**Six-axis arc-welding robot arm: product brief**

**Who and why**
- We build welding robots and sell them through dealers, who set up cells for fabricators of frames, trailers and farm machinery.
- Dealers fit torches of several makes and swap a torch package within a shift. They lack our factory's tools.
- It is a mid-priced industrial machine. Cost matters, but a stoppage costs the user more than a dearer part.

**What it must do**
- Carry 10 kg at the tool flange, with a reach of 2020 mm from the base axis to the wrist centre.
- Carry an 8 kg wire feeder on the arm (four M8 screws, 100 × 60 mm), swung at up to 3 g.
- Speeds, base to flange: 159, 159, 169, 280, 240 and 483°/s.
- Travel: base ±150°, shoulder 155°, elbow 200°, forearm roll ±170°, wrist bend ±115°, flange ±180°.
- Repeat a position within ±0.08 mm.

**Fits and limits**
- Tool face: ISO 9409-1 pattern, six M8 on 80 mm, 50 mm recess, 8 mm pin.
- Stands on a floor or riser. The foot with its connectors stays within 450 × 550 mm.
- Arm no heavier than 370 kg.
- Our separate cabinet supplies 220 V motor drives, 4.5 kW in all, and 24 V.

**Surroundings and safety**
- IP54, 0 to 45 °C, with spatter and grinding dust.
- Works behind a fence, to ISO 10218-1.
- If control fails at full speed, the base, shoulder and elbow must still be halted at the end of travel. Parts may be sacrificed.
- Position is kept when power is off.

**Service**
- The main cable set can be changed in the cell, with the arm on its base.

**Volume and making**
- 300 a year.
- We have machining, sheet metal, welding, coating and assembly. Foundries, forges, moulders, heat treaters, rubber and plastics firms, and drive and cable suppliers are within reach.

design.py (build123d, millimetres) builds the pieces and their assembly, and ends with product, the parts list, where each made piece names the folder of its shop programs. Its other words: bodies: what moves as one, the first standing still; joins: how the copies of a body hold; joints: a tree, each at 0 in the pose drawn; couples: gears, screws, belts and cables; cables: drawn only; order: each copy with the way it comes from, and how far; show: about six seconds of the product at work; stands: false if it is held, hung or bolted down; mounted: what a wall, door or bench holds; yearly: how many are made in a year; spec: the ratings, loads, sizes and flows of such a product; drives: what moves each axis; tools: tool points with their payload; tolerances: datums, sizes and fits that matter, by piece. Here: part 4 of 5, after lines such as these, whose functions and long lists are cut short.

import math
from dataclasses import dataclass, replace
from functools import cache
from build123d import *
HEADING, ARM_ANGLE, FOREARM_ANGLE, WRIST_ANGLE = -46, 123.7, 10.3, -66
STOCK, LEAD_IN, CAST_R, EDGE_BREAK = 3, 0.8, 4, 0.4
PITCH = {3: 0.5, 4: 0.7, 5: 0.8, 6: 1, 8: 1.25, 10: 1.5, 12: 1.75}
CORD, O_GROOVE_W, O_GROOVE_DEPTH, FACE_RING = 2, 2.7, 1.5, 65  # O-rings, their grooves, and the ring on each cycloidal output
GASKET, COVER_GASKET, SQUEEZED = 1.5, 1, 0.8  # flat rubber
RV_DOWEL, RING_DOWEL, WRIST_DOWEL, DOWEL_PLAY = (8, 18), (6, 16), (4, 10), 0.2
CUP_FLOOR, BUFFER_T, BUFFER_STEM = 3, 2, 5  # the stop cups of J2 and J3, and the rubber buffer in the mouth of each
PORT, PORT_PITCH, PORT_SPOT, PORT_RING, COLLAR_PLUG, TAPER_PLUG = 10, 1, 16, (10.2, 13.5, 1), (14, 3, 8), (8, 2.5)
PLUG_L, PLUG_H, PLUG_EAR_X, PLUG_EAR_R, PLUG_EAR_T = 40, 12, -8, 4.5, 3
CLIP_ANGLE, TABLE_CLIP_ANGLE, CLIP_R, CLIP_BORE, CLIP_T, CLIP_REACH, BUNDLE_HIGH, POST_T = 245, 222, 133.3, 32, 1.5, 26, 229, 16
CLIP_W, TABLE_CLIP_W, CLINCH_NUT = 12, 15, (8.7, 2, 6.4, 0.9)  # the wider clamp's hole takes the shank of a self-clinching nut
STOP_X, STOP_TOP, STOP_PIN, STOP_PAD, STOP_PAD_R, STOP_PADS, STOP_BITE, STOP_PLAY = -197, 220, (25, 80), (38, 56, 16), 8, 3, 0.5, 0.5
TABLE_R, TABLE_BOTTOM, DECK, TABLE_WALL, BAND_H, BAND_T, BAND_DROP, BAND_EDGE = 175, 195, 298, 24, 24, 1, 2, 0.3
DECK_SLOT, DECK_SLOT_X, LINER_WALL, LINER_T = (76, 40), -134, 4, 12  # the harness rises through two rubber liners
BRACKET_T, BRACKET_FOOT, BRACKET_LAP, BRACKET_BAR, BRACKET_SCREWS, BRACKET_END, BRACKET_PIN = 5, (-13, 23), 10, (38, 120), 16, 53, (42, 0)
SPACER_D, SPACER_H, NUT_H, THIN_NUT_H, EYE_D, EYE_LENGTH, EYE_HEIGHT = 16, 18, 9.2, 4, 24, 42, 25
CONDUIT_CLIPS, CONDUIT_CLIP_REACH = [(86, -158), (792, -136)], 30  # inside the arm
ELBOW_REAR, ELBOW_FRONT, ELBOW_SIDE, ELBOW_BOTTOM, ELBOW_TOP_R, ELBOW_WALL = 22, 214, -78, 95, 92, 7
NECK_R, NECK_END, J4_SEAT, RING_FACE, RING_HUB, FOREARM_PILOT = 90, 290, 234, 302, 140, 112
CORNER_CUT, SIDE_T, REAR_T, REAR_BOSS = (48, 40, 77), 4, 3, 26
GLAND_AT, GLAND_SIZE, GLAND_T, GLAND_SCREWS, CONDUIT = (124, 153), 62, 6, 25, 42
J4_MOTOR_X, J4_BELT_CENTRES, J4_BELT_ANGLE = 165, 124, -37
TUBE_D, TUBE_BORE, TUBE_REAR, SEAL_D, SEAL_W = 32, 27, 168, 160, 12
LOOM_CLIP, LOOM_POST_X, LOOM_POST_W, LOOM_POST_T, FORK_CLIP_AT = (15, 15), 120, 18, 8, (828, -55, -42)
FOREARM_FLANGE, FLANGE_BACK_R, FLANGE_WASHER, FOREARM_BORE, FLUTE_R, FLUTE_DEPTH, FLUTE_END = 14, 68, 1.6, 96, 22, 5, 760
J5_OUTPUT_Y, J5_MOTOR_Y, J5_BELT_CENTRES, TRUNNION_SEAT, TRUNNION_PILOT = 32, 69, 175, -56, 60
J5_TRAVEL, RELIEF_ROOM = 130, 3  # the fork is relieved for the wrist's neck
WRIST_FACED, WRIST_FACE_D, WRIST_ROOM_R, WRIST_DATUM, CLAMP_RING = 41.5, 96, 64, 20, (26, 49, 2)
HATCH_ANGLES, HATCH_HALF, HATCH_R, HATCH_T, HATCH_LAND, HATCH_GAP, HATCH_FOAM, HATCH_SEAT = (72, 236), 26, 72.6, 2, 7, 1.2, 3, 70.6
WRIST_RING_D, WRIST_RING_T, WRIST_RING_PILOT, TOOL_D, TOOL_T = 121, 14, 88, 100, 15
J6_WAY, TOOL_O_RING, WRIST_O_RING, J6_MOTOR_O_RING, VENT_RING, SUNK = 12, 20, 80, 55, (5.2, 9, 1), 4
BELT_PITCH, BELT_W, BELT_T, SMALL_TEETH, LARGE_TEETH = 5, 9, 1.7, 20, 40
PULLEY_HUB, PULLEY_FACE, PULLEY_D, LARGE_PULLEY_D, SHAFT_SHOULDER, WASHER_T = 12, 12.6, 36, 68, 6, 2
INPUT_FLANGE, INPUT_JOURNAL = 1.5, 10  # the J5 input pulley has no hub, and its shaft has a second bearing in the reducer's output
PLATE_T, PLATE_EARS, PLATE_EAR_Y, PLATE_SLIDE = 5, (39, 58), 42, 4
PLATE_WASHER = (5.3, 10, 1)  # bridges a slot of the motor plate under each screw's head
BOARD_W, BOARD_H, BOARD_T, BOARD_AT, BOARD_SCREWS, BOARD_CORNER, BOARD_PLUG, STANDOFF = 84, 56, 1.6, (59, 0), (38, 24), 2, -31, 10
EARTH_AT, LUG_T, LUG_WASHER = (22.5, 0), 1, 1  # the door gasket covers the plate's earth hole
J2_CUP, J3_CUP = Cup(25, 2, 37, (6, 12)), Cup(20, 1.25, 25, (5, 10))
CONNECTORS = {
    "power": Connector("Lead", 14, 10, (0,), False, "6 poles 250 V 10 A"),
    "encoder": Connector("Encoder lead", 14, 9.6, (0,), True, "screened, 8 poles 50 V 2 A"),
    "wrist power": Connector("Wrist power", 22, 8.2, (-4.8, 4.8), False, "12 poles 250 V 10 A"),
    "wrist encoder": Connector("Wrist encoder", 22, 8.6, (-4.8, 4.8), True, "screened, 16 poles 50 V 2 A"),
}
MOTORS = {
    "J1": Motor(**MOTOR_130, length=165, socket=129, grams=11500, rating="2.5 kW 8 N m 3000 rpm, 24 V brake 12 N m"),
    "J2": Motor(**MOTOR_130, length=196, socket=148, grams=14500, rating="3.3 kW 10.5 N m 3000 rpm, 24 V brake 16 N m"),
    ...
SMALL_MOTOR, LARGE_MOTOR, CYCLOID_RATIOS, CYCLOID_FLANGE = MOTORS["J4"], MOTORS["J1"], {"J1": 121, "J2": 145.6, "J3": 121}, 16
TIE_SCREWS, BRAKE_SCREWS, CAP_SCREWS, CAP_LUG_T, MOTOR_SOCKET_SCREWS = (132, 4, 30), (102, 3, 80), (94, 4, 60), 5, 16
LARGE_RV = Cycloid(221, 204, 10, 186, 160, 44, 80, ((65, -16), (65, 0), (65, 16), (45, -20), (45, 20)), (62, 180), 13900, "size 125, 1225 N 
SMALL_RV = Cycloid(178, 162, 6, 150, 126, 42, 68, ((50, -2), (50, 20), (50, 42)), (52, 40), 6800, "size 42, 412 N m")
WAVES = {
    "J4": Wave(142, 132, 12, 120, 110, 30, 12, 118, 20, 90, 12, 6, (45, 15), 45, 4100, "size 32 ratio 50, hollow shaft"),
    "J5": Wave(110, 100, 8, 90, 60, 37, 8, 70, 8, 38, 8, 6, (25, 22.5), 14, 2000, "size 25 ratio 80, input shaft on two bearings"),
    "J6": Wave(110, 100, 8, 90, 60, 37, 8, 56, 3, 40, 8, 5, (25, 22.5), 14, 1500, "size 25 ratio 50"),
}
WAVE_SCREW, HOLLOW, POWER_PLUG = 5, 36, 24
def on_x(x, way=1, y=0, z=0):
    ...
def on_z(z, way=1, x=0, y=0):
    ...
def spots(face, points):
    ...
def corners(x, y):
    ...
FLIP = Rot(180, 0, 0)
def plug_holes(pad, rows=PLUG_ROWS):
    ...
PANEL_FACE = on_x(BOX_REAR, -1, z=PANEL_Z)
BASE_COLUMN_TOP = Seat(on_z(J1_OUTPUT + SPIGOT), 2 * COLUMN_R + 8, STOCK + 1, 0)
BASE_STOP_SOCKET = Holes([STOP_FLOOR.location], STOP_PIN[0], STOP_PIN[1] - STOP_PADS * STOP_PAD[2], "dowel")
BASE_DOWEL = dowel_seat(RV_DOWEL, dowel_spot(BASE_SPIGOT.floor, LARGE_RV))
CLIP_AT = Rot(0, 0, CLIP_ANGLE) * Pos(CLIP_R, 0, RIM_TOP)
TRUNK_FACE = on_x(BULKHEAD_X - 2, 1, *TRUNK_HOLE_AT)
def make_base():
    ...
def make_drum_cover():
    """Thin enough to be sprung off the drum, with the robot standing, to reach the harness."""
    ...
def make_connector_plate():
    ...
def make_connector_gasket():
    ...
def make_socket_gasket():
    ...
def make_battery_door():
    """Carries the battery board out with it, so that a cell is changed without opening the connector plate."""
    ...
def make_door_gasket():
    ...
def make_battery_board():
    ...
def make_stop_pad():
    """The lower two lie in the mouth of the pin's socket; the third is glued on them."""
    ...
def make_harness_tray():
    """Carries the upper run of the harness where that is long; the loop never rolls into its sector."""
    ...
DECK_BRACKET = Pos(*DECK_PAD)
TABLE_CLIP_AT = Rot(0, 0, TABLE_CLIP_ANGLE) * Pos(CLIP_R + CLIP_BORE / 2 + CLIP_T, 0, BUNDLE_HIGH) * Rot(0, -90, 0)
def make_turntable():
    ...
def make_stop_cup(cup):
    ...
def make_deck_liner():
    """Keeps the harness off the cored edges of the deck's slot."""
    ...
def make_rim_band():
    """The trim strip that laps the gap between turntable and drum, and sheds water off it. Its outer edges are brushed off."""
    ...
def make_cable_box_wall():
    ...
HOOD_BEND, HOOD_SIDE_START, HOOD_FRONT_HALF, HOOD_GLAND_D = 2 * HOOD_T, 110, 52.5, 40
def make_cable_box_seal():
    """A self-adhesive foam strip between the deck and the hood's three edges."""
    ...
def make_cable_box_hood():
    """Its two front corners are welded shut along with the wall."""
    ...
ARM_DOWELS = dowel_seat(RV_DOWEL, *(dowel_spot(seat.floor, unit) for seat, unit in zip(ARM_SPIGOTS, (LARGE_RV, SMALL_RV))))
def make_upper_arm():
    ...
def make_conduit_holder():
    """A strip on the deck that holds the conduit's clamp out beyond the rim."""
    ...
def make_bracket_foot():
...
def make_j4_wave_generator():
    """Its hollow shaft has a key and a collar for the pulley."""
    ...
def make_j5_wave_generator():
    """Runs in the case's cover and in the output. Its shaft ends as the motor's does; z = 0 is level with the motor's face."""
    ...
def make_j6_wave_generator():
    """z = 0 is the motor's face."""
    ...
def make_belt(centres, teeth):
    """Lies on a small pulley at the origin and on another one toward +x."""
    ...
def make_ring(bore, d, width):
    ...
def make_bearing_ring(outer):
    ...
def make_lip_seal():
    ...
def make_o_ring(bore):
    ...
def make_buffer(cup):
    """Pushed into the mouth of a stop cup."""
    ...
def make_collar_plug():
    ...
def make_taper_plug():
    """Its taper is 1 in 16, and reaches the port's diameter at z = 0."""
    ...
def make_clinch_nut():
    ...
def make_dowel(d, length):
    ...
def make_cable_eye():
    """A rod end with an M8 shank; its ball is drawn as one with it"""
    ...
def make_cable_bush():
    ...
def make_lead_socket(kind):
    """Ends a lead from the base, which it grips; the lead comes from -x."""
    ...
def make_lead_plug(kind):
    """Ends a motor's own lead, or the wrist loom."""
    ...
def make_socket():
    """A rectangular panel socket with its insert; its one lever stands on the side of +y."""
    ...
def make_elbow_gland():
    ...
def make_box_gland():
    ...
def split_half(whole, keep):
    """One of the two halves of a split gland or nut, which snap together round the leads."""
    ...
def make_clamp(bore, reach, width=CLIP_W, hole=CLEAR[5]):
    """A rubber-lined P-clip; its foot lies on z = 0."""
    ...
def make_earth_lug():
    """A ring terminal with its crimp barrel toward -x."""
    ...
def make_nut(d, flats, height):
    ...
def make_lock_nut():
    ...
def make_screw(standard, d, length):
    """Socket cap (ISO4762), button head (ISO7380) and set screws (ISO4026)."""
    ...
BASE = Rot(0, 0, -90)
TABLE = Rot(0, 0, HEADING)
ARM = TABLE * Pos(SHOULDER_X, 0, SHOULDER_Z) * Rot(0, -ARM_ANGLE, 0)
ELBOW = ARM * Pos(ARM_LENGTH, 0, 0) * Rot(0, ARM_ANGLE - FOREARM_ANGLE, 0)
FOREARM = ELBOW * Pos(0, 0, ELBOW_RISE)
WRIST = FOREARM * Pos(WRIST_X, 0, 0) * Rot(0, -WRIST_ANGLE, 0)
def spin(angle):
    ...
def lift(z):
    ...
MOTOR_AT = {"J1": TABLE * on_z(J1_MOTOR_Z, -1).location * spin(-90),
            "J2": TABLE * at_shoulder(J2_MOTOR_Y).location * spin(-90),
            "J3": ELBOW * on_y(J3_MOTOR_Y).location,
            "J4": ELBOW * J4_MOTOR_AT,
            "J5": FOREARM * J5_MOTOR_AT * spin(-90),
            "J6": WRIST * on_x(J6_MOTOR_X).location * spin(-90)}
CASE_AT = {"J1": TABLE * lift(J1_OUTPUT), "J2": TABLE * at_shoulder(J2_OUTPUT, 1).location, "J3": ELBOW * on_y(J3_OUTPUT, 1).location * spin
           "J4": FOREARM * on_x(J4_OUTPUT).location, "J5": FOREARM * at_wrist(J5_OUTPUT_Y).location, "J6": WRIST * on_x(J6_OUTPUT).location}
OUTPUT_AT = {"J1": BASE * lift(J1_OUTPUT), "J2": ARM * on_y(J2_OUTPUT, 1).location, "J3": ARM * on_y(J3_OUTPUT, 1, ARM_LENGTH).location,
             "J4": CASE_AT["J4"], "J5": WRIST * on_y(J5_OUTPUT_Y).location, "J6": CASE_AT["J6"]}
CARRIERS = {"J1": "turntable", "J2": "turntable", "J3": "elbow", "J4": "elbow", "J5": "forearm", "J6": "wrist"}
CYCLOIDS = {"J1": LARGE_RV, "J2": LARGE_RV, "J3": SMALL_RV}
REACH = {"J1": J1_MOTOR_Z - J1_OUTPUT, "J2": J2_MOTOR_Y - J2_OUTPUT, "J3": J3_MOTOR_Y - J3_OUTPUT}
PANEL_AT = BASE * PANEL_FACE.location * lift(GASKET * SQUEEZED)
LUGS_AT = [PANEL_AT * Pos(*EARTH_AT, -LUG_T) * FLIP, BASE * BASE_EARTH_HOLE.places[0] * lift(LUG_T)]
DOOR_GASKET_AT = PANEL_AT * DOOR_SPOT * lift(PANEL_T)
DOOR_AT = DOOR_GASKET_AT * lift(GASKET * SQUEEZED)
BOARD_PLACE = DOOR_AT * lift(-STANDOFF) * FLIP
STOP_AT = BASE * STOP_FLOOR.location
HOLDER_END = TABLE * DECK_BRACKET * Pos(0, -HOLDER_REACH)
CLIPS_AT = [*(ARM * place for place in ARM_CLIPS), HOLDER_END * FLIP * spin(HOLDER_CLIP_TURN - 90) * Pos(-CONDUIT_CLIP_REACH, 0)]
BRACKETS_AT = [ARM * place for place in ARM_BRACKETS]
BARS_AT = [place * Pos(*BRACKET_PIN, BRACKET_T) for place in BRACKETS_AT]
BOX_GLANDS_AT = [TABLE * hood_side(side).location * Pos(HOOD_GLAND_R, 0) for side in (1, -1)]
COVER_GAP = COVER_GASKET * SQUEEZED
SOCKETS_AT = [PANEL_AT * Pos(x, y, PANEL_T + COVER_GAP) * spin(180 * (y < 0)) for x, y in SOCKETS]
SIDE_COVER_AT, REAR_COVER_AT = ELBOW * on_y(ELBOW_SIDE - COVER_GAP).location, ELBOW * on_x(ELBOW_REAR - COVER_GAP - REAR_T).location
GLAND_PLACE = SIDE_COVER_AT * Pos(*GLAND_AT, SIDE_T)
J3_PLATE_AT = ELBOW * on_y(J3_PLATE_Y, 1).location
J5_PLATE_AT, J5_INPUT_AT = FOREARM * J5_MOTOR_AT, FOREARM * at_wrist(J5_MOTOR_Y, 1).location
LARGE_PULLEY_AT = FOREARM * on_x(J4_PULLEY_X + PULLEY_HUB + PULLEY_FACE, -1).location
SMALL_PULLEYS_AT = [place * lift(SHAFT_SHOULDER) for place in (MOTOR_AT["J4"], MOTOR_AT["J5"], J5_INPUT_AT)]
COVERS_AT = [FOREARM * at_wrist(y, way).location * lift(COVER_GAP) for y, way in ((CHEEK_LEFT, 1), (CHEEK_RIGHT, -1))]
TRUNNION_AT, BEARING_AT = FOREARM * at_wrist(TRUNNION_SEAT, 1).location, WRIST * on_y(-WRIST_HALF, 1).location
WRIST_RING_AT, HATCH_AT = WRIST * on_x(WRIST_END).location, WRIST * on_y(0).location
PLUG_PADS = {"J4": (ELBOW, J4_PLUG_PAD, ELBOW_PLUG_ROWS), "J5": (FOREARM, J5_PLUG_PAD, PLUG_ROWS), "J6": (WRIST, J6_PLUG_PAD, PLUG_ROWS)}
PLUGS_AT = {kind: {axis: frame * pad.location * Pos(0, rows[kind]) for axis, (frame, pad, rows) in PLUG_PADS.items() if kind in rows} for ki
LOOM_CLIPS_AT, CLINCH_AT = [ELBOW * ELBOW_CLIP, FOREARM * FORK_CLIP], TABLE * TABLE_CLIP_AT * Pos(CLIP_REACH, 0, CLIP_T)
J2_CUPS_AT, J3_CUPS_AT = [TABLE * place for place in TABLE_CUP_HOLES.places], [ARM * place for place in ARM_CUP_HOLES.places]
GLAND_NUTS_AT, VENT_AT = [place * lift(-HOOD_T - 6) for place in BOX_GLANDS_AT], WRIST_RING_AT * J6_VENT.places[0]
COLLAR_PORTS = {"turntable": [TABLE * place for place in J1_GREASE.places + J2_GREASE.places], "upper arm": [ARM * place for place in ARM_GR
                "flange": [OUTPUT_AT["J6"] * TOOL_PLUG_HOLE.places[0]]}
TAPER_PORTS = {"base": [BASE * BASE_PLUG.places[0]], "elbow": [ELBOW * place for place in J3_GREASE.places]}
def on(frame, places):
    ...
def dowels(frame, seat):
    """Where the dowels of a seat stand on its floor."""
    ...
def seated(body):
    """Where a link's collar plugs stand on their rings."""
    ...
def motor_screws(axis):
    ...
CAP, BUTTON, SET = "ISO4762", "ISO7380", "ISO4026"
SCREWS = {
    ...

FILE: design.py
    "J4 case screw": (CAP, 5, 20, "elbow", on(ELBOW, J4_CASE_HOLES.heads(WAVES["J4"].flange))),
    "J4 motor screw": (CAP, 5, 12, "elbow", motor_screws("J4")),
    "J4 plate screw": (CAP, 5, 16, "elbow", on(ELBOW, J4_PLATE_HOLES.heads(PLATE_T + PLATE_WASHER[2]))),
    "Neck grease plug": (BUTTON, 8, 10, "elbow", on(ELBOW, NECK_GREASE.places)),
    "Elbow side screw": (BUTTON, 5, 12, "elbow", on(ELBOW, ELBOW_SIDE_HOLES.heads(COVER_GAP + SIDE_T))),
    "Elbow rear screw": (BUTTON, 4, 10, "elbow", on(ELBOW, ELBOW_REAR_HOLES.heads(COVER_GAP + REAR_T))),
    "Gland screw": (BUTTON, 4, 10, "elbow", on(SIDE_COVER_AT, SIDE_GLAND_HOLES.heads(GLAND_T))),
    "Elbow clamp screw, thread lock": (BUTTON, 5, 10, "elbow", on(ELBOW, ELBOW_CLIP_HOLE.heads(CLIP_T))),
    "Fork clamp screw, thread lock": (BUTTON, 5, 10, "forearm", on(FOREARM, FORK_CLIP_HOLE.heads(CLIP_T))),
    "J4 output screw": (CAP, 6, 25, "forearm", on(OUTPUT_AT["J4"], RING_BOLTS.places)),
    "Forearm screw": (CAP, 8, 25, "forearm", on(FOREARM, FOREARM_BOLTS.heads(FLANGE_WASHER))),
    "J5 case screw": (CAP, 5, 20, "forearm", on(FOREARM, J5_CASE_HOLES.heads(WAVES["J5"].flange))),
    "J5 motor screw": (CAP, 5, 12, "forearm", motor_screws("J5")),
    "J5 plate screw": (CAP, 5, 16, "forearm", on(FOREARM, J5_PLATE_HOLES.heads(PLATE_T + PLATE_WASHER[2]))),
    "Trunnion screw": (CAP, 4, 16, "forearm", on(TRUNNION_AT, TRUNNION_BOLTS.places)),
    "Left cover screw": (CAP, 4, 16, "forearm", on(COVERS_AT[0], COVER_BOLTS.places)),
    "Right cover screw": (CAP, 4, 16, "forearm", on(COVERS_AT[1], COVER_BOLTS.places)),
    "J5 output screw": (CAP, 6, 25, "wrist", on(WRIST, WRIST_BOLTS.heads(CLAMP_RING[2]))),
    "Wrist hatch screw": (BUTTON, 3, 10, "wrist", on(WRIST, WRIST_HATCH_HOLES.heads(HATCH_R + HATCH_T - HATCH_SEAT))),
    "J6 motor screw": (CAP, 5, 16, "wrist", motor_screws("J6")),
    "J6 case screw": (CAP, 5, 30, "wrist", on(WRIST, WRIST_RING_HOLES.heads(WRIST_RING_T + WAVES["J6"].flange))),
    "J6 vent screw": (BUTTON, 5, 8, "wrist", [VENT_AT * lift(VENT_RING[2])]),
    "J6 output screw": (CAP, 5, 12, "flange", on(OUTPUT_AT["J6"], TOOL_BOLTS.places)),
    **{f"{axis} socket screw": (BUTTON, 4, 8, CARRIERS[axis], on(frame, plug_holes(pad, rows).heads(PLUG_EAR_T))) for axis, (frame, pad, rows) in PLUG_PADS.items()},
    **{f"{axis} motor end screw": (BUTTON, 4, 6, CARRIERS[axis], on(MOTOR_AT[axis], end_holes(MOTORS[axis]).places)) for axis in CYCLOIDS},
    **{f"{axis} motor cap screw": (BUTTON, 3, 10, CARRIERS[axis], on(MOTOR_AT[axis], cap_holes(MOTORS[axis]).heads(CAP_LUG_T) + socket_holes(MOTORS[axis]).places)) for axis in CYCLOIDS},
    **{f"{axis} gear screw, thread lock": (CAP, 6, 40, f"{axis} rotor", [MOTOR_AT[axis] * lift(LARGE_MOTOR.shaft_length + 26)]) for axis in CYCLOIDS},
    **{f"{name} pulley screw, thread lock": (BUTTON, 5, 12, name if "input" in name else f"{name} rotor", [place * lift(PULLEY_HUB + PULLEY_FACE + WASHER_T)]) for name, place in zip(("J4", "J5", "J5 input"), SMALL_PULLEYS_AT)},
    "J4 set screw, thread lock": (SET, 5, 10, "J4 input", on(LARGE_PULLEY_AT, PULLEY_SET_HOLES.heads(WAVES["J4"].shaft / 2 + 10 - LARGE_PULLEY_D / 2))),
    "J6 gear screw, thread lock": (CAP, 5, 16, "J6 rotor", [MOTOR_AT["J6"] * lift(SMALL_MOTOR.shaft_length + 5)]),
}


def screws(name):
    standard, d, length, _, places = SCREWS[name]
    return [place * make_screw(standard, d, length) for place in places]


def copies(places, piece):
    return [place * piece for place in places]


if __name__ == "__main__":
    small_pulley, washer, side_cover = make_small_pulley(), make_pulley_washer(), make_side_cover()
    box_gland, gland_nut, elbow_gland = make_box_gland(), make_nut(HOOD_GLAND_D, 46, 6), make_elbow_gland()
    assembly = Compound(children=[
        BASE * make_base(),  # Base-1
        BASE * make_drum_cover(),  # Drum cover-1
        BASE * PANEL_FACE.location * make_connector_gasket(),  # Connector gasket-1
        PANEL_AT * make_connector_plate(),  # Connector plate-1
        *copies([place * lift(-COVER_GAP) for place in SOCKETS_AT], make_socket_gasket()),  # Socket gasket
        SOCKETS_AT[0] * make_socket(),  # Signal socket-1
        SOCKETS_AT[1] * make_socket(),  # Power socket-1
        DOOR_GASKET_AT * make_door_gasket(),  # Door gasket-1
        DOOR_AT * make_battery_door(),  # Battery door-1
        *copies(on(DOOR_AT, spots(on_z(-STANDOFF), corners(*BOARD_SCREWS))), make_nut(3, 5.5, STANDOFF)),  # Standoff
        BOARD_PLACE * make_battery_board(),  # Battery board-1
        *copies([place * lift(-LUG_T) for place in LUGS_AT], make_ring(5.3, 10, LUG_T)),  # Earth lock washer
        *copies(LUGS_AT, make_earth_lug()),  # Earth lug
        *copies([place * lift(LUG_T) for place in LUGS_AT], make_ring(5.3, 10, LUG_WASHER)),  # Earth washer
        BASE * TRUNK_FACE.location * make_trunk_grommet(),  # Trunk grommet-1
        BASE * CLIP_AT * make_clamp(CLIP_BORE, CLIP_REACH),  # Harness clamp-1
        TABLE * TABLE_CLIP_AT * make_clamp(CLIP_BORE, CLIP_REACH, TABLE_CLIP_W, CLINCH_NUT[2]),  # Turntable clamp-1
        CLINCH_AT * make_clinch_nut(),  # Captive nut-1
        *copies(LOOM_CLIPS_AT, make_clamp(*LOOM_CLIP)),  # Loom clamp
        BASE * BASE_COLUMN_TOP.floor.location * make_harness_tray(),  # Harness tray-1
        STOP_AT * lift(-BASE_STOP_SOCKET.depth) * make_dowel(*STOP_PIN),  # Stop pin-1
        *copies([STOP_AT * lift(k * STOP_PAD[2]) for k in range(STOP_PADS)], make_stop_pad()),  # Stop pad
        *copies(J2_CUPS_AT, make_stop_cup(J2_CUP)),  # J2 stop cup
        *copies(J3_CUPS_AT, make_stop_cup(J3_CUP)),  # J3 stop cup
        *copies([place * lift(J2_CUP.length) for place in J2_CUPS_AT], make_buffer(J2_CUP)),  # Buffer
        *copies([place * lift(J3_CUP.length) for place in J3_CUPS_AT], make_buffer(J3_CUP)),  # Small buffer
        *copies(dowels(BASE, BASE_DOWEL) + dowels(ARM, ARM_DOWELS), make_dowel(*RV_DOWEL)),  # Output dowel
        *copies(dowels(OUTPUT_AT["J4"], RING_REDUCER_DOWEL) + dowels(OUTPUT_AT["J4"], RING_FOREARM_DOWEL), make_dowel(*RING_DOWEL)),  # Ring dowel
        *copies(dowels(WRIST, WRIST_J5_DOWEL) + dowels(OUTPUT_AT["J6"], TOOL_DOWEL), make_dowel(*WRIST_DOWEL)),  # Wrist dowel
        TABLE * make_turntable(),  # Turntable-1
        *copies([TABLE * Pos(DECK_SLOT_X, 0, DECK - k * LINER_T) for k in (2, 1)], make_deck_liner()),  # Deck liner
        TABLE * make_rim_band(),  # Rim band-1
        TABLE * make_cable_box_wall(),  # Cable box wall-1
        TABLE * make_cable_box_hood(),  # Cable box hood-1
        TABLE * lift(DECK) * make_cable_box_seal(),  # Cable box seal-1
        *copies(BOX_GLANDS_AT, split_half(box_gland, Keep.TOP)),  # Box gland
        *copies(BOX_GLANDS_AT, split_half(box_gland, Keep.BOTTOM)),  # Box gland half
        *copies(GLAND_NUTS_AT, split_half(gland_nut, Keep.TOP)),  # Gland nut
        *copies(GLAND_NUTS_AT, split_half(gland_nut, Keep.BOTTOM)),  # Gland nut half
        *copies(BRACKETS_AT, make_bracket_foot()),  # Bracket foot
        *copies(BARS_AT, make_bracket_bar()),  # Bracket bar
        BARS_AT[0] * lift(BRACKET_T) * make_ring(8.4, SPACER_D, SPACER_H),  # Swivel spacer-1
        BARS_AT[1] * lift(BRACKET_T + EYE_HEIGHT) * spin(90) * make_cable_eye(),  # Cable eye-1
        BARS_AT[1] * lift(BRACKET_T) * make_nut(8, 13, THIN_NUT_H),  # Eye nut-1
        *copies([place * FLIP * spin(30) for place in BARS_AT], make_lock_nut()),  # Swivel nut
        ARM * make_upper_arm(),  # Upper arm-1
        *copies(CLIPS_AT, make_clamp(CONDUIT, CONDUIT_CLIP_REACH)),  # Conduit clamp
        TABLE * DECK_BRACKET * make_conduit_holder(),  # Conduit holder-1
        HOLDER_END * FLIP * lift(CLIP_T) * make_nut(5, 8, 4.7),  # Clamp nut-1
        ELBOW * make_elbow_housing(),  # Elbow housing-1
        SIDE_COVER_AT * make_elbow_side_cover(),  # Elbow side cover-1
        SIDE_COVER_AT * lift(-COVER_GAP) * make_elbow_side_gasket(),  # Elbow side gasket-1
        REAR_COVER_AT * make_elbow_rear_cover(),  # Elbow rear cover-1
        ELBOW * on_x(ELBOW_REAR - COVER_GASKET).location * make_elbow_rear_gasket(),  # Elbow rear gasket-1
        GLAND_PLACE * split_half(elbow_gland, Keep.TOP),  # Elbow gland-1
        GLAND_PLACE * split_half(elbow_gland, Keep.BOTTOM),  # Elbow gland half-1
        ELBOW * Pos(*BRANCH_AT, ELBOW_BOTTOM - 5) * make_floor_grommet(),  # Floor grommet-1
        J3_PLATE_AT * make_j3_motor_flange(),  # J3 motor flange-1
        FOREARM * on_x(NECK_END - SEAL_W - 1).location * make_lip_seal(),  # J4 lip seal-1
        OUTPUT_AT["J4"] * make_j4_output_ring(),  # J4 output ring-1
        FOREARM * on_x(TUBE_REAR).location * make_j4_cable_tube(),  # J4 cable tube-1
        *copies([MOTOR_AT["J4"], J5_PLATE_AT], make_motor_plate()),  # Motor plate
        *copies(on(ELBOW, J4_PLATE_HOLES.heads(PLATE_T)), make_ring(*PLATE_WASHER)),  # J4 plate washer
        *copies(on(FOREARM, J5_PLATE_HOLES.heads(PLATE_T)), make_ring(*PLATE_WASHER)),  # J5 plate washer
        *copies(SMALL_PULLEYS_AT[:2], small_pulley),  # Small pulley
        SMALL_PULLEYS_AT[2] * make_input_pulley(),  # Input pulley-1
        *copies([place * lift(PULLEY_HUB + PULLEY_FACE) for place in SMALL_PULLEYS_AT], washer),  # Pulley washer
        LARGE_PULLEY_AT * make_large_pulley(),  # Large pulley-1
        MOTOR_AT["J4"] * make_belt(J4_BELT_CENTRES, LARGE_TEETH),  # J4 belt-1
        J5_PLATE_AT * make_belt(J5_BELT_CENTRES, SMALL_TEETH),  # J5 belt-1
        FOREARM * make_forearm(),  # Forearm-1
        *copies(on(FOREARM, FOREARM_BOLTS.places), make_ring(8.4, 16, FLANGE_WASHER)),  # Forearm washer
        *copies(COVERS_AT, side_cover),  # Side cover
        *copies([place * lift(-COVER_GAP) for place in COVERS_AT], make_side_cover_gasket()),  # Side cover gasket
        TRUNNION_AT * make_wrist_trunnion(),  # Wrist trunnion-1
        TRUNNION_AT * make_cable_bush(),  # Cable bush-1
        BEARING_AT * make_bearing_ring(False),  # Wrist bearing inner ring-1
        BEARING_AT * make_bearing_ring(True),  # Wrist bearing outer ring-1
        WRIST * make_wrist_housing(),  # Wrist housing-1
        WRIST * WRIST_CLAMP_SEAT.floor.location * make_clamp_ring(),  # Clamp ring-1
        HATCH_AT * make_wrist_cover(),  # Wrist cover-1
        HATCH_AT * make_wrist_cover_seal(),  # Wrist cover seal-1
        *copies(PLUGS_AT["power"].values(), make_lead_socket(CONNECTORS["power"])),  # Lead socket
        *copies(PLUGS_AT["power"].values(), make_lead_plug(CONNECTORS["power"])),  # Lead plug
        *copies(PLUGS_AT["encoder"].values(), make_lead_socket(CONNECTORS["encoder"])),  # Encoder lead socket
        *copies(PLUGS_AT["encoder"].values(), make_lead_plug(CONNECTORS["encoder"])),  # Encoder lead plug
        *copies(PLUGS_AT["wrist power"].values(), make_lead_socket(CONNECTORS["wrist power"])),  # Wrist power socket
        *copies(PLUGS_AT["wrist power"].values(), make_lead_plug(CONNECTORS["wrist power"])),  # Wrist power plug
        *copies(PLUGS_AT["wrist encoder"].values(), make_lead_socket(CONNECTORS["wrist encoder"])),  # Wrist encoder socket
        *copies(PLUGS_AT["wrist encoder"].values(), make_lead_plug(CONNECTORS["wrist encoder"])),  # Wrist encoder plug
        WRIST_RING_AT * make_wrist_ring(),  # Wrist ring-1
        WRIST_RING_AT * lift(WRIST_RING_T - O_GROOVE_DEPTH / 2) * make_o_ring(WRIST_O_RING),  # Wrist O-ring-1
        WRIST_RING_AT * lift(O_GROOVE_DEPTH / 2 - STOCK) * make_o_ring(J6_MOTOR_O_RING),  # J6 motor O-ring-1
        VENT_AT * make_ring(*VENT_RING),  # Vent ring-1
        OUTPUT_AT["J6"] * lift(O_GROOVE_DEPTH / 2) * make_o_ring(TOOL_O_RING),  # Tool O-ring-1
        OUTPUT_AT["J6"] * make_tool_flange(),  # Tool flange-1
        MOTOR_AT["J1"] * make_motor_stator(MOTORS["J1"]),  # J1 motor stator-1
        MOTOR_AT["J1"] * make_motor_rotor(MOTORS["J1"]),  # J1 motor rotor-1
        MOTOR_AT["J1"] * make_motor_brake(MOTORS["J1"]),  # J1 motor brake-1
        MOTOR_AT["J1"] * make_motor_encoder(MOTORS["J1"]),  # J1 motor encoder-1
        MOTOR_AT["J2"] * make_motor_stator(MOTORS["J2"]),  # J2 motor stator-1
        MOTOR_AT["J2"] * make_motor_rotor(MOTORS["J2"]),  # J2 motor rotor-1
        MOTOR_AT["J2"] * make_motor_brake(MOTORS["J2"]),  # J2 motor brake-1
        MOTOR_AT["J2"] * make_motor_encoder(MOTORS["J2"]),  # J2 motor encoder-1
        MOTOR_AT["J3"] * make_motor_stator(MOTORS["J3"]),  # J3 motor stator-1
        MOTOR_AT["J3"] * make_motor_rotor(MOTORS["J3"]),  # J3 motor rotor-1
        MOTOR_AT["J3"] * make_motor_brake(MOTORS["J3"]),  # J3 motor brake-1
        MOTOR_AT["J3"] * make_motor_encoder(MOTORS["J3"]),  # J3 motor encoder-1
        MOTOR_AT["J4"] * make_motor_stator(MOTORS["J4"]),  # J4 motor stator-1
        MOTOR_AT["J4"] * make_motor_rotor(MOTORS["J4"]),  # J4 motor rotor-1
        MOTOR_AT["J4"] * make_motor_brake(MOTORS["J4"]),  # J4 motor brake-1
        MOTOR_AT["J4"] * make_motor_encoder(MOTORS["J4"]),  # J4 motor encoder-1
        MOTOR_AT["J5"] * make_motor_stator(MOTORS["J5"]),  # J5 motor stator-1
        MOTOR_AT["J5"] * make_motor_rotor(MOTORS["J5"]),  # J5 motor rotor-1
        MOTOR_AT["J5"] * make_motor_brake(MOTORS["J5"]),  # J5 motor brake-1
        MOTOR_AT["J5"] * make_motor_encoder(MOTORS["J5"]),  # J5 motor encoder-1
        MOTOR_AT["J6"] * make_motor_stator(MOTORS["J6"]),  # J6 motor stator-1
        MOTOR_AT["J6"] * make_motor_rotor(MOTORS["J6"]),  # J6 motor rotor-1
        MOTOR_AT["J6"] * make_motor_brake(MOTORS["J6"]),  # J6 motor brake-1
        MOTOR_AT["J6"] * make_motor_encoder(MOTORS["J6"]),  # J6 motor encoder-1
        *copies([MOTOR_AT[axis] * power_socket(MOTORS[axis]).places[0] for axis in CYCLOIDS], make_plug(POWER_PLUG, 27, 20)),  # Power plug
        *copies([MOTOR_AT[axis] * encoder_socket(MOTORS[axis]).places[0] for axis in CYCLOIDS], make_plug(12, 16, 16)),  # Encoder plug
        *copies([MOTOR_AT[axis] * lift(2.85) for axis in CYCLOIDS], make_o_ring(107)),  # Motor O-ring

        *copies([CASE_AT[axis] * lift(LARGE_RV.seat + 6.35) for axis in ("J1", "J2")], make_o_ring(LARGE_RV.pilot - 2 * O_GROOVE_DEPTH)),  # Large reducer O-ring
        CASE_AT["J3"] * lift(SMALL_RV.seat + 6.35) * make_o_ring(147),  # Small reducer O-ring-1
        *copies([OUTPUT_AT[axis] * lift(-O_GROOVE_DEPTH / 2) for axis in CYCLOIDS], make_o_ring(FACE_RING)),  # Output O-ring
        J3_PLATE_AT * lift(J3_PLATE_GROOVE[1] + O_GROOVE_W / 2) * make_o_ring(J3_PLATE_GROOVE[0]),  # Flange O-ring-1
        CASE_AT["J1"] * make_cycloid_case(CYCLOIDS["J1"]),  # J1 reducer case-1
        OUTPUT_AT["J1"] * make_cycloid_carrier(CYCLOIDS["J1"]),  # J1 reducer output-1
        MOTOR_AT["J1"] * make_input_gear(REACH["J1"]),  # J1 reducer input-1
        CASE_AT["J2"] * make_cycloid_case(CYCLOIDS["J2"]),  # J2 reducer case-1
        OUTPUT_AT["J2"] * make_cycloid_carrier(CYCLOIDS["J2"]),  # J2 reducer output-1
        MOTOR_AT["J2"] * make_input_gear(REACH["J2"]),  # J2 reducer input-1
        CASE_AT["J3"] * make_cycloid_case(CYCLOIDS["J3"]),  # J3 reducer case-1
        OUTPUT_AT["J3"] * make_cycloid_carrier(CYCLOIDS["J3"]),  # J3 reducer output-1
        MOTOR_AT["J3"] * make_input_gear(REACH["J3"]),  # J3 reducer input-1
        CASE_AT["J4"] * make_wave_case(WAVES["J4"], WAVES["J4"].shaft),  # J4 reducer case-1
        OUTPUT_AT["J4"] * make_wave_output(WAVES["J4"], HOLLOW, RING_DOWEL),  # J4 reducer output-1
        CASE_AT["J4"] * make_j4_wave_generator(),  # J4 reducer input-1
        CASE_AT["J5"] * make_wave_case(WAVES["J5"], SMALL_MOTOR.shaft + 3),  # J5 reducer case-1
        OUTPUT_AT["J5"] * make_wave_output(WAVES["J5"], 0, WRIST_DOWEL, INPUT_JOURNAL),  # J5 reducer output-1
        J5_INPUT_AT * make_j5_wave_generator(),  # J5 reducer input-1
        CASE_AT["J6"] * make_wave_case(WAVES["J6"], 24),  # J6 reducer case-1
        OUTPUT_AT["J6"] * make_wave_output(WAVES["J6"], J6_WAY, WRIST_DOWEL),  # J6 reducer output-1
        MOTOR_AT["J6"] * make_j6_wave_generator(),  # J6 reducer input-1
        *copies([place for places in COLLAR_PORTS.values() for place in places], make_ring(*PORT_RING)),  # Plug ring
        *copies(seated("turntable"), make_collar_plug()),  # Turntable grease plug
        *copies(seated("upper arm"), make_collar_plug()),  # Arm grease plug
        *copies(seated("flange"), make_collar_plug()),  # J6 grease plug
        *copies(TAPER_PORTS["base"], make_taper_plug()),  # J1 drain plug
        *copies(TAPER_PORTS["elbow"], make_taper_plug()),  # Elbow grease plug
        *screws("Drum screw"),  # Drum screw
        *screws("Connector plate screw"),  # Connector plate screw
        *screws("Socket screw"),  # Socket screw
        *screws("Earth screw"),  # Earth screw
        *screws("Door screw"),  # Door screw
        *screws("Harness clamp screw"),  # Harness clamp screw
        *screws("Standoff screw"),  # Standoff screw
        *screws("Board screw"),  # Board screw
        *screws("Tray screw"),  # Tray screw
        *screws("J1 output screw"),  # J1 output screw
        *screws("J1 case screw"),  # J1 case screw
        *screws("J2 case screw"),  # J2 case screw
        *screws("J1 motor screw"),  # J1 motor screw
        *screws("J2 motor screw"),  # J2 motor screw
        *screws("Deck plug"),  # Deck plug
        *screws("Turntable clamp screw, thread lock"),  # Turntable clamp screw, thread lock
        *screws("Cable box screw"),  # Cable box screw
        *screws("Deck bracket screw, thread lock"),  # Deck bracket screw, thread lock
        *screws("Deck clamp screw, thread lock"),  # Deck clamp screw, thread lock
        *screws("J2 output screw"),  # J2 output screw
        *screws("J3 output screw"),  # J3 output screw
        *screws("Arm bracket screw, thread lock"),  # Arm bracket screw, thread lock
        *screws("Arm clamp screw"),  # Arm clamp screw
        *screws("Conduit clamp screw, thread lock"),  # Conduit clamp screw, thread lock
        *screws("Arm swivel pin"),  # Arm swivel pin
        *screws("J3 case screw"),  # J3 case screw
        *screws("J3 flange screw"),  # J3 flange screw
        *screws("J3 motor screw"),  # J3 motor screw
        *screws("J4 case screw"),  # J4 case screw
        *screws("J4 motor screw"),  # J4 motor screw
        *screws("J4 plate screw"),  # J4 plate screw
        *screws("Neck grease plug"),  # Neck grease plug
        *screws("Elbow side screw"),  # Elbow side screw
        *screws("Elbow rear screw"),  # Elbow rear screw
        *screws("Gland screw"),  # Gland screw
        *screws("J4 output screw"),  # J4 output screw
        *screws("Forearm screw"),  # Forearm screw
        *screws("J5 case screw"),  # J5 case screw
        *screws("J5 motor screw"),  # J5 motor screw
        *screws("J5 plate screw"),  # J5 plate screw
        *screws("Trunnion screw"),  # Trunnion screw
        *screws("Left cover screw"),  # Left cover screw
        *screws("Right cover screw"),  # Right cover screw
        *screws("J5 output screw"),  # J5 output screw
        *screws("Wrist hatch screw"),  # Wrist hatch screw
        *screws("J6 motor screw"),  # J6 motor screw
        *screws("J6 case screw"),  # J6 case screw
        *screws("J6 output screw"),  # J6 output screw
        *screws("J4 socket screw"),  # J4 socket screw
        *screws("J5 socket screw"),  # J5 socket screw
        *screws("J6 socket screw"),  # J6 socket screw
        *screws("J4 set screw, thread lock"),  # J4 set screw, thread lock
        *screws("J6 gear screw, thread lock"),  # J6 gear screw, thread lock
        *screws("J1 gear screw, thread lock"),  # J1 gear screw, thread lock
        *screws("J2 gear screw, thread lock"),  # J2 gear screw, thread lock
        *screws("J3 gear screw, thread lock"),  # J3 gear screw, thread lock
        *screws("J4 pulley screw, thread lock"),  # J4 pulley screw, thread lock
        *screws("J5 pulley screw, thread lock"),  # J5 pulley screw, thread lock
        *screws("J5 input pulley screw, thread lock"),  # J5 input pulley screw, thread lock
        *screws("J2 stop screw, thread lock"),  # J2 stop screw, thread lock
        *screws("J3 stop screw, thread lock"),  # J3 stop screw, thread lock
        *screws("Elbow clamp screw, thread lock"),  # Elbow clamp screw, thread lock
        *screws("Fork clamp screw, thread lock"),  # Fork clamp screw, thread lock
        *screws("J6 vent screw"),  # J6 vent screw
        *screws("J1 motor end screw"),  # J1 motor end screw
        *screws("J1 motor cap screw"),  # J1 motor cap screw
        *screws("J2 motor end screw"),  # J2 motor end screw
        *screws("J2 motor cap screw"),  # J2 motor cap screw
        *screws("J3 motor end screw"),  # J3 motor end screw
        *screws("J3 motor cap screw"),  # J3 motor cap screw
    ])


# ---------------------------------------------------------------- The product
def point(place, *at):
    return [round(v, 3) for v in (place * Pos(*at)).position]


def way(place, *along):
    return [round(v, 6) for v in (place * Pos(*along)).position - place.position]


def every(name, count=None):
    return [f"{name}-{k + 1}" for k in range(count or len(SCREWS[name][4]))]


def made(name, material, finish, **more):
    return {name: {"folder": name.lower().replace(" ", "_"), "material": material, "finish": finish, **more}}


def bought(name, what, finish, material, grams, **more):
    return {name: {"bought": what, "finish": finish, "material": material, "grams": round(grams, 1), **more}}


def thread(male, d, pitch, z0, z1):
    return [{"male": male, "d": d, "pitch": pitch, "from": [0, 0, z0], "to": [0, 0, z1]}]


WHITE, BLACK, BLACKENED = "#e6e8ea paint", "black paint", "blackened steel"
# The A356 castings leave the foundry heat treated to T6, before they are machined
IRON, ALLOY, SHEET, STEEL, BAR = "ductile iron", "aluminium A356", "steel DC01", "steel C45", "aluminium 6061-T6"
MOTOR_PARTS, REDUCER_PARTS = ("stator", "rotor", "brake", "encoder"), ("case", "output", "input")


def motor_pieces(axis):
    m, large = MOTORS[axis], axis in CYCLOIDS
    what = f"{axis} AC servo motor {m.frame} frame 220 V {m.rating}, {m.top_rpm} rpm at most, shaft seal, PTC thermal protector, 23 bit multi-turn absolute encoder"
    return {**bought(f"{axis} motor stator", what, BLACK, "steel", m.grams * 0.58, threads=socket_thread(power_socket(m)) + socket_holes(m).threads() if large else []),
            **bought(f"{axis} motor rotor", what, "steel", "steel", m.grams * 0.24, threads=keyed_shaft(m, SHAFT_SHOULDER)[1].threads()),
            **bought(f"{axis} motor brake", what, BLACK, "steel", m.grams * 0.15, threads=end_holes(m).threads() + cap_holes(m).threads() if large else []),
            **bought(f"{axis} motor encoder", what, BLACK, "aluminium", m.grams * 0.03, threads=socket_thread(encoder_socket(m)) if large else [])}


def reducer_pieces(axis):
    if axis in CYCLOIDS:
        unit, finish, shares = CYCLOIDS[axis], BLACKENED, (0.36, 0.61, 0.03)
        what, holes = f"{axis} two-stage cycloidal reducer RV {unit.rating}, ratio {CYCLOID_RATIOS[axis]}, with angular contact main bearings and lip seal", carrier_holes(unit)
        length, pilot = unit.length, unit.pilot
    else:
        unit, finish, shares = WAVES[axis], "stainless steel", (0.66, 0.22, 0.12)
        what, holes = f"{axis} strain wave reducer {unit.rating}, with crossed roller bearing and lip seal", wave_holes(unit)
        length, pilot = unit.seat + unit.flange + unit.pilot_length, unit.body if axis == "J5" else unit.pilot
    what += f"; rim {unit.d}, screw circle {unit.circle}, pilot {pilot}, output {unit.output}, length {length}"
    shaft = keyed_shaft(SMALL_MOTOR, SHAFT_SHOULDER)[1].threads() if axis == "J5" else []
    return {**bought(f"{axis} reducer case", what, finish, "steel", unit.grams * shares[0]),
            **bought(f"{axis} reducer output", what, finish, "steel", unit.grams * shares[1], threads=holes.threads()),
            **bought(f"{axis} reducer input", what, "steel", "steel", unit.grams * shares[2], threads=shaft)}


def split_unit(name, what, grams, **more):
    return {key: piece for part in (name, f"{name} half") for key, piece in bought(part, f"two-part split {what}", "black plastic", "PA6", grams / 2, **more).items()}


def halves(name, k=1):
    return [f"{name}-{k}", f"{name} half-{k}"]


BEARING, PLATE, RUBBER = "ball bearing 6810-2RS 50x65x7", "mild steel S235", "rubber NBR"
PIECES = {
    **made("Base", IRON, BLACK), **made("Drum cover", SHEET, BLACK), **made("Connector plate", PLATE, BLACK), **made("Battery door", SHEET, BLACK),
    **made("Battery board", "FR4", "green"), **made("Stop pad", RUBBER, "black rubber"), **made("Turntable", IRON, WHITE), **made("Rim band", "aluminium 5052-H32", "#3fd6e0 paint"),
    **made("Cable box wall", SHEET, BLACK), **made("Cable box hood", SHEET, BLACK), **made("Conduit holder", PLATE, BLACK), **made("Bracket foot", PLATE, BLACK), **made("Bracket bar", PLATE, BLACK), **made("Upper arm", IRON, WHITE),
    **made("Elbow housing", ALLOY, WHITE), **made("Elbow side cover", "aluminium 5052-H32", WHITE), **made("Elbow rear cover", "aluminium 5052-H32", WHITE),
    **made("J3 motor flange", STEEL, BLACKENED), **made("J4 output ring", STEEL, BLACKENED), **made("J4 cable tube", STEEL, BLACKENED), **made("Motor plate", PLATE, "zinc steel"),
    **made("Small pulley", BAR, "aluminium"), **made("Large pulley", BAR, "aluminium"), **made("Pulley washer", SHEET, "zinc steel"), **made("Forearm", ALLOY, WHITE), **made("Side cover", ALLOY, WHITE),
    **made("Wrist trunnion", STEEL, BLACKENED), **made("Wrist housing", ALLOY, WHITE), **made("Wrist ring", STEEL, BLACKENED), **made("Tool flange", STEEL, BLACKENED),
    **made("Harness tray", "acetal (POM)", "black plastic"), **made("Deck liner", RUBBER, "black rubber"), **made("Clamp ring", "structural steel S355", BLACKENED),
    **made("Wrist cover", "aluminium 5052-H32", WHITE), **made("Wrist cover seal", "foam", "black rubber"),
    **{key: piece for name in ("Trunk", "Floor") for key, piece in made(f"{name} grommet", RUBBER, "black rubber").items()}, **made("Cable box seal", "foam", "black rubber"),
    **{key: piece for name in ("Connector", "Socket", "Door") for key, piece in made(f"{name} gasket", RUBBER, "black rubber").items()},
    **{key: piece for name in ("Elbow side", "Elbow rear", "Side cover") for key, piece in made(f"{name} gasket", RUBBER, "white rubber").items()},
    **made("J2 stop cup", PLATE, BLACKENED), **made("J3 stop cup", PLATE, BLACKENED), **made("Input pulley", BAR, "aluminium"),
    **{name: piece for axis in MOTORS for name, piece in {**motor_pieces(axis), **reducer_pieces(axis)}.items()},
    **bought("Power socket", "rectangular panel socket size 16B with one lever, modular insert of 9 poles 40 A, 17 poles 10 A and earth, 250 V, keyed", "grey paint", "aluminium", 340),
    **bought("Signal socket", "rectangular panel socket size 16B with one lever, 72 poles 50 V 5 A, keyed", "grey paint", "aluminium", 300),
    **{key: piece for kind in CONNECTORS.values() for end, what, grams in (("socket", "cable grip and fixing ear", 6), ("plug", "latch", 4))
       for key, piece in bought(f"{kind.name} {end}", f"keyed in-line {end} with {what}, {kind.rating}", "black plastic", "PA6", grams * len(kind.noses)).items()},
    **bought("Cable bush", f"flanged cable bush for a {TRUNNION_WAY} mm hole", "black plastic", "PA6", 15),
    **bought("Standoff", "threaded spacer M3 x 10", "brass", "brass", 2, threads=thread(False, 3, 0.5, STANDOFF, 0)),
    **bought("Earth lug", "crimp ring terminal M5 for 4 mm2", "tin", "copper", 1.6), **bought("Earth lock washer", "serrated lock washer DIN 6798 A 5.3", "zinc steel", "steel", 0.3),
    "Earth washer": {"bought": "ISO7089 M5", "finish": "zinc steel"}, "Clamp nut": {"bought": "ISO4032 M5", "finish": "stainless steel"},
    **bought("Harness clamp", f"rubber-lined cable clamp DIN 3016 {CLIP_BORE} x {CLIP_W}", "zinc steel", "steel", 18),
    **bought("Turntable clamp", f"rubber-lined cable clamp DIN 3016 {CLIP_BORE} x {TABLE_CLIP_W}", "zinc steel", "steel", 22), "Captive nut": {"bought": "CLINCH M5", "finish": "zinc steel"},
    **bought("Conduit clamp", f"rubber-lined cable clamp DIN 3016 {CONDUIT} x {CLIP_W}", BLACKENED, "steel", 21),
    **bought("Loom clamp", f"rubber-lined cable clamp DIN 3016 {LOOM_CLIP[0]} x {CLIP_W}", "zinc steel", "steel", 9),
    **{key: piece for name, cup, grams in (("Buffer", J2_CUP, 3.3), ("Small buffer", J3_CUP, 2.2))
       for key, piece in bought(name, f"push-in rubber buffer {cup.d} x {BUFFER_T} for a {cup.bore:g} mm bore", "black rubber", "rubber", grams).items()},
    **{key: piece for name in ("Turntable", "Arm", "J6")
       for key, piece in bought(f"{name} grease plug", "collar screw plug DIN 908 M10 x 1", "zinc steel", "steel", 7.5, threads=thread(True, PORT, PORT_PITCH, 0, -COLLAR_PLUG[2])).items()},
    **{key: piece for name in ("J1 drain plug", "Elbow grease plug")
       for key, piece in bought(name, "taper screw plug DIN 906 M10 x 1, sealant coated", "zinc steel", "steel", 4, threads=thread(True, PORT, PORT_PITCH, 0, TAPER_PLUG[1] - TAPER_PLUG[0])).items()},
    **bought("Plug ring", "sealing ring DIN 7603 A 10 x 13.5 x 1", "copper", "copper", 0.5), **bought("Vent ring", "sealing ring DIN 7603 A 5 x 9 x 1", "copper", "copper", 0.4),
    **{name: {"bought": f"ISO2338 {d}x{length}", "finish": "steel"} for name, (d, length) in (("Stop pin", STOP_PIN), ("Output dowel", RV_DOWEL), ("Ring dowel", RING_DOWEL), ("Wrist dowel", WRIST_DOWEL))},
    **bought("Cable eye", "rod end M8 male, 8 mm bore", "zinc steel", "steel", 33, threads=thread(True, 8, PITCH[8], -16, -EYE_LENGTH)),
    "Eye nut": {"bought": "ISO4035 M8", "finish": "zinc steel"}, "Forearm washer": {"bought": "ISO7089 M8", "finish": "nickel"},
    **{f"{axis} plate washer": {"bought": "ISO7089 M5", "finish": "zinc steel"} for axis in ("J4", "J5")},
    **split_unit("Box gland", "conduit gland M40 x 1.5 for 42 mm conduit, with two-hole sealing insert", 40, threads=thread(True, HOOD_GLAND_D, 1.5, 0, -10)),
    **split_unit("Gland nut", "lock nut M40 x 1.5", 8, threads=thread(False, HOOD_GLAND_D, 1.5, 6, 0)),
    **split_unit("Elbow gland", "flanged conduit gland for 42 mm conduit, with face seal and multi-hole sealing insert", 60),
    **bought("Swivel spacer", f"spacer sleeve 8.4 x {SPACER_D} x {SPACER_H}", "stainless steel", "stainless steel", 21), "Swivel nut": {"bought": "ISO7040 M8", "finish": "zinc steel"},
    **bought("J4 lip seal", "rotary shaft lip seal 140x160x12 NBR", "black rubber", "rubber NBR", 70),
    **bought("J4 belt", "toothed belt HTD 400-5M-9", "black rubber", "rubber", 14), **bought("J5 belt", "toothed belt HTD 450-5M-9", "black rubber", "rubber", 16),
    **bought("Wrist bearing inner ring", BEARING, "steel", "steel", 22), **bought("Wrist bearing outer ring", BEARING, "steel", "steel", 30),
    **bought("Power plug", f"keyed round plug M{POWER_PLUG}, 4 poles 40 A and 2 poles 10 A, 250 V", "nickel", "brass", 70, threads=thread(True, POWER_PLUG, 1, 0, -5)),
    **bought("Encoder plug", "keyed round plug M12, screened, 8 poles", "nickel", "brass", 18, threads=thread(True, 12, 1, 0, -5)),
    "Motor O-ring": {"bought": "ORING 107x2"}, "Large reducer O-ring": {"bought": "ORING 183x2"}, "Small reducer O-ring": {"bought": "ORING 147x2"},
    "Output O-ring": {"bought": "ORING 65x2"}, "Flange O-ring": {"bought": "ORING 127x2"}, "Wrist O-ring": {"bought": f"ORING {WRIST_O_RING}x2"}, "Tool O-ring": {"bought": f"ORING {TOOL_O_RING}x2"},
    "J6 motor O-ring": {"bought": f"ORING {J6_MOTOR_O_RING}x2"},
    **{name: {"bought": f"{standard} M{d}x{length}" + " 12.9" * (standard == CAP), "material": "steel" if standard == CAP or "set screw" in name else "stainless steel",
              "finish": BLACKENED if "cover screw" in name or "set screw" in name else WHITE if "hatch" in name else "nickel" if standard == CAP else "stainless steel"}
       for name, (standard, d, length, _, _) in SCREWS.items()},
}


def fixed_part(axis):
    return [f"{axis} motor {part}-1" for part in ("stator", "brake", "encoder")] + [f"{axis} reducer case-1"]


def lead_pair(kind, axis):
    """The socket and the plug of one kind on an axis's pad."""
    return [f"{CONNECTORS[kind].name} {end}-{list(PLUGS_AT[kind]).index(axis) + 1}" for end in ("socket", "plug")]


LEAD_PAIRS = [(kind, axis) for kind, places in PLUGS_AT.items() for axis in places]
PLUG_RINGS = list(enumerate(((body, place) for body, places in COLLAR_PORTS.items() for place in places), 1))
BRACKET_PARTS, EARTH_PARTS = ("Bracket foot", "Bracket bar", "Swivel nut"), ("Earth lock washer", "Earth lug", "Earth washer")
BODIES = {
    "base": ["Base-1", "Drum cover-1", "Connector gasket-1", "Connector plate-1", *every("Socket gasket", 2), "Door gasket-1", "Battery door-1",
             "Signal socket-1", "Power socket-1", *every("Standoff", 4), "Battery board-1", "Stop pin-1", *every("Stop pad", STOP_PADS), "Harness tray-1", "Output dowel-1",
             *(copy for name in EARTH_PARTS for copy in every(name, 2)), "Trunk grommet-1", "Harness clamp-1", "J1 drain plug-1", "J1 reducer output-1", "Output O-ring-1"],
    "turntable": ["Turntable-1", "Rim band-1", "Cable box wall-1", "Cable box hood-1", "Cable box seal-1", *fixed_part("J1"), *fixed_part("J2"), "Conduit holder-1", "Conduit clamp-3", "Clamp nut-1",
                  "Turntable clamp-1", "Captive nut-1", *(copy for name in ("Box gland", "Gland nut") for k in (1, 2) for copy in halves(name, k)),
                  *(copy for name in ("J2 stop cup", "Buffer", "Deck liner", "Turntable grease plug", "Power plug", "Encoder plug", "Motor O-ring", "Large reducer O-ring") for copy in every(name, 2))],
    "upper arm": ["Upper arm-1", "J2 reducer output-1", "J3 reducer output-1", *every("Arm grease plug", 4), *every("Conduit clamp", 2), "Output O-ring-2", "Output O-ring-3",
                  "Output dowel-2", "Output dowel-3", "Swivel spacer-1", "Cable eye-1", "Eye nut-1",
                  *(copy for name in (*BRACKET_PARTS, "J3 stop cup", "Small buffer") for copy in every(name, 2))],
    "elbow": ["Elbow housing-1", "Elbow side cover-1", "Elbow rear cover-1", *halves("Elbow gland"), "Floor grommet-1", "J3 motor flange-1", "J4 lip seal-1", "Motor plate-1", "J4 belt-1", *fixed_part("J3"), *fixed_part("J4"),
              "Power plug-3", "Encoder plug-3", "Motor O-ring-3", "Small reducer O-ring-1", "Flange O-ring-1", "Elbow side gasket-1", "Elbow rear gasket-1", "Loom clamp-1", *every("Elbow grease plug", 2),
              *every("J4 plate washer", len(ear_spots()))],
    "forearm": ["Forearm-1", "J4 reducer output-1", "J4 output ring-1", "J4 cable tube-1", "Loom clamp-2", "Motor plate-2", "J5 belt-1", *every("Side cover", 2), *every("Side cover gasket", 2),
                "Wrist trunnion-1", "Cable bush-1", "Wrist bearing inner ring-1", *every("Ring dowel", 2), *every("Forearm washer", len(FOREARM_BOLTS.places)), *fixed_part("J5"),
                *every("J5 plate washer", len(ear_spots()))],
    "wrist": ["Wrist housing-1", "J5 reducer output-1", "Wrist bearing outer ring-1", "Wrist ring-1", "Wrist O-ring-1", "J6 motor O-ring-1", "Vent ring-1", "Wrist dowel-1", "Clamp ring-1",
              "Wrist cover-1", "Wrist cover seal-1", *fixed_part("J6")],
    "flange": ["Tool flange-1", "J6 reducer output-1", "Tool O-ring-1", "Wrist dowel-2", "J6 grease plug-1"],
    **{f"{axis} rotor": [f"{axis} motor rotor-1", f"{axis} reducer input-1"] for axis in ("J1", "J2", "J3", "J6")},
    "J4 rotor": ["J4 motor rotor-1", "Small pulley-1", "Pulley washer-1"], "J4 input": ["J4 reducer input-1", "Large pulley-1"],
    "J5 rotor": ["J5 motor rotor-1", "Small pulley-2", "Pulley washer-2"], "J5 input": ["J5 reducer input-1", "Input pulley-1", "Pulley washer-3"],
}
for screw, (_, _, _, body, _) in SCREWS.items():
    BODIES[body] += every(screw)
for kind, axis in LEAD_PAIRS:
    BODIES[CARRIERS[axis]] += lead_pair(kind, axis)
for k, (body, _) in PLUG_RINGS:
    BODIES[body].append(f"Plug ring-{k}")


def hinge(name, parent, child, place, span=None, now=0):
    return {"name": name, "type": "hinge", "on": parent, "moves": child, "at": point(place, 0, 0, 0), "axis": way(place, 0, 0, 1), **({"range": [end - now for end in span]} if span else {})}


# Beyond them, buffers meet J1 at 168 degrees each way, J2 at -3 and 177, and J3 at -85 and 152. The wrist's axes have none.
JOINTS = [
    hinge("J1", "base", "turntable", CASE_AT["J1"], (-167, 167), HEADING + 90),
    hinge("J2", "turntable", "upper arm", CASE_AT["J2"] * FLIP, (0, 175), ARM_ANGLE),
    hinge("J3", "upper arm", "elbow", CASE_AT["J3"] * FLIP, (-80, 150), FOREARM_ANGLE - ARM_ANGLE + 90),
    hinge("J4", "elbow", "forearm", CASE_AT["J4"], (-190, 190)),
    hinge("J5", "forearm", "wrist", CASE_AT["J5"], (-J5_TRAVEL, J5_TRAVEL), WRIST_ANGLE),
    hinge("J6", "wrist", "flange", CASE_AT["J6"], (-210, 210)),
    *(hinge(f"{axis} rotor", body, f"{axis} rotor", MOTOR_AT[axis]) for axis, body in CARRIERS.items()),
    hinge("J4 input", "elbow", "J4 input", CASE_AT["J4"]), hinge("J5 input", "forearm", "J5 input", J5_INPUT_AT),
]


def reduction(axis, follower, ratio):
    return {"follows": f"{axis} {follower}", "drive": axis, "ratio": ratio, "between": [f"{axis} reducer input-1", f"{axis} reducer output-1"], "unit": True}


COUPLES = [
    reduction("J1", "rotor", CYCLOID_RATIOS["J1"]), reduction("J2", "rotor", CYCLOID_RATIOS["J2"]), reduction("J3", "rotor", -CYCLOID_RATIOS["J3"]),
    reduction("J4", "input", -50), reduction("J5", "input", 80), reduction("J6", "rotor", -50),
    {"follows": "J4 rotor", "drive": "J4 input", "between": ["Small pulley-1", "Large pulley-1"], "belt": "J4 belt-1"},
    {"follows": "J5 rotor", "drive": "J5 input", "between": ["Small pulley-2", "Input pulley-1"], "belt": "J5 belt-1"},
]
# Rated and peak N m, and degrees a second: motor torque x ratio x efficiency, held to what each reducer bears.
# Stretched out with its load and the feeder, J2 stands at 98% of its rating, so the controller eases its acceleration there.
# It also keeps the tilting moment on the J4 bearing, 204 N m at rest, under the 580 N m that this allows.
RATINGS = {"J1": (820, 2200, 159), "J2": (1225, 3060, 159), "J3": (410, 1030, 169), "J4": (76, 210, 280), "J5": (63, 135, 240), "J6": (24, 70, 483)}


def put(names, place, travel, along=(0, 0, 1)):
    return {"put": [names] if isinstance(names, str) else names, "from": way(place, *along), "travel": travel}


def drive(*names, sunk=0):
    """The steps that drive screws home, one for each direction; sunk is how deep they lie."""
    steps = []
    for name in names:
        by_way = {}
        for copy, place in zip(every(name), SCREWS[name][4]):
            by_way.setdefault(tuple(round(v, 3) + 0 for v in way(place, 0, 0, 1)), (place, []))[1].append(copy)
        steps += [put(group, place, SCREWS[name][2] + 12 + sunk) for place, group in by_way.values()]
    return steps


def group(name, steps, place, travel, along=(0, 0, 1)):
    return [{"group": name, "steps": steps}, put(f"@{name}", place, travel, along)]


def unit(axis, kind, parts):
    return [f"{axis} {kind} {part}-1" for part in parts]


BACK = (0, 0, -1)


def cycloid_steps(axis, o_ring):
    steps = [{"put": unit(axis, "reducer", ("case", "output"))}, {"put": [o_ring], "in_place": "opened"}]
    return [*group(f"{axis} reducer", steps, CASE_AT[axis], 170, BACK), *drive(f"{axis} case screw")]


def large_motor_steps(axis, k):
    """The motor comes with its end and cap screws. The pinion is keyed and screwed to it on the bench, and goes in with it."""
    m = MOTORS[axis]
    steps = [{"put": unit(axis, "motor", MOTOR_PARTS)}, *drive(f"{axis} motor end screw", f"{axis} motor cap screw"),
             {"put": [f"Motor O-ring-{k}"], "in_place": "opened"}, put(f"{axis} reducer input-1", MOTOR_AT[axis], 60), *drive(f"{axis} gear screw, thread lock")]
    return [*group(f"{axis} motor", steps, MOTOR_AT[axis], 260, BACK), *drive(f"{axis} motor screw"),
            put(f"Power plug-{k}", MOTOR_AT[axis] * power_socket(m).places[0], 12), put(f"Encoder plug-{k}", MOTOR_AT[axis] * encoder_socket(m).places[0], 12)]


def pulley_steps(k, name):
    place = SMALL_PULLEYS_AT[k - 1]
    return [put("Input pulley-1" if "input" in name else f"Small pulley-{k}", place, 40), put(f"Pulley washer-{k}", place, 20), *drive(f"{name} pulley screw, thread lock")]


def belt_motor_steps(axis, k):
    return [{"put": [f"Motor plate-{k}"]}, put(unit(axis, "motor", MOTOR_PARTS), MOTOR_AT[axis], 40, BACK), *drive(f"{axis} motor screw"), *pulley_steps(k, axis)]


def belt_steps(axis):
    """The belt goes on slack. The motor plate is drawn back to tension it, and is screwed down on washers."""
    places = SCREWS[f"{axis} plate screw"][4]
    return [{"put": [f"{axis} belt-1"], "in_place": "wound"}, *(put(f"{axis} plate {name}-{k}", place, 28) for k, place in enumerate(places, 1) for name in ("washer", "screw"))]


def bracket_steps(k, *pin):
    place = BRACKETS_AT[k - 1]
    return group(f"bracket {k}", [{"put": [f"Bracket foot-{k}"]}, put(f"Bracket bar-{k}", place, 20), *pin, put(f"Swivel nut-{k}", place, 20, BACK)], place, 40)


def plug_steps(axis):
    """The sockets are screwed to their pad with the plugs in them. Those of J6 go in through the wrist's hatch."""
    steps = []
    for kind, y in PLUG_PADS[axis][2].items():
        pad, (socket, plug) = PLUGS_AT[kind][axis], lead_pair(kind, axis)
        out = [way(pad, 0, 0, 14), *([way(pad, 0, -y - 6, 0), way(pad, 0, 0, 16), way(pad, -130, 0, 0)] if axis == "J6" else [way(pad, 0, 0, 16)])]
        steps += [{"put": [socket], "path": out}, {"put": [plug], "path": [way(pad, 10, 0, 0), *out]}]
    return [*steps, *drive(f"{axis} socket screw")]


def collar_plug_steps(name, link):
    rings = [(k, place) for k, (body, place) in PLUG_RINGS if body == link]
    return [put(copy, place, 20) for n, (k, place) in enumerate(rings, 1) for copy in (f"Plug ring-{k}", f"{name}-{n}")]


def cup_steps(axis, buffer, places):
    return [*(put(f"{axis} stop cup-{k}", place, 10) for k, place in enumerate(places, 1)), *drive(f"{axis} stop screw, thread lock", sunk=J2_CUP.length),
            *(put(f"{buffer}-{k}", place, 10) for k, place in enumerate(places, 1))]


def earth_steps(k):
    return [put(f"{name}-{k}", LUGS_AT[k - 1], 10) for name in (*EARTH_PARTS, "Earth screw")]


# The base stands on a trestle, so that the J1 output screws are reached from below. The forearm screws go in beside the flutes, and take an angled key.
# O-rings that are "opened" are stretched over their spigots, and belts that are "wound" are slipped on with the motor slid in
# The two looms are made and tested on a board. The main one is laid in the base and led up through the deck, its plugs one after another, while the turret hangs over it, carried by props on the trestle;
# the slit grommets, the clamps, the split glands and the two-part conduit are closed round it. The turntable's clamp is lifted into its channel from under the rim, and the
# screw from outside finds its captive nut and draws it shut. To renew the loom, the drum cover is sprung off sideways and the same is done with the turret in place.
# The wrist loom is drawn in from the fork, its two plugs first. The looms themselves are no steps here
ORDER = [
    {"put": ["Base-1"]}, put(["Output O-ring-1", "Output dowel-1"], BASE, 20), *earth_steps(2), put("J1 drain plug-1", TAPER_PORTS["base"][0], 15),
    put("Trunk grommet-1", PANEL_AT, 100), put("Harness clamp-1", BASE, 160), *drive("Harness clamp screw"), put("Drum cover-1", BASE, 200), *drive("Drum screw"),
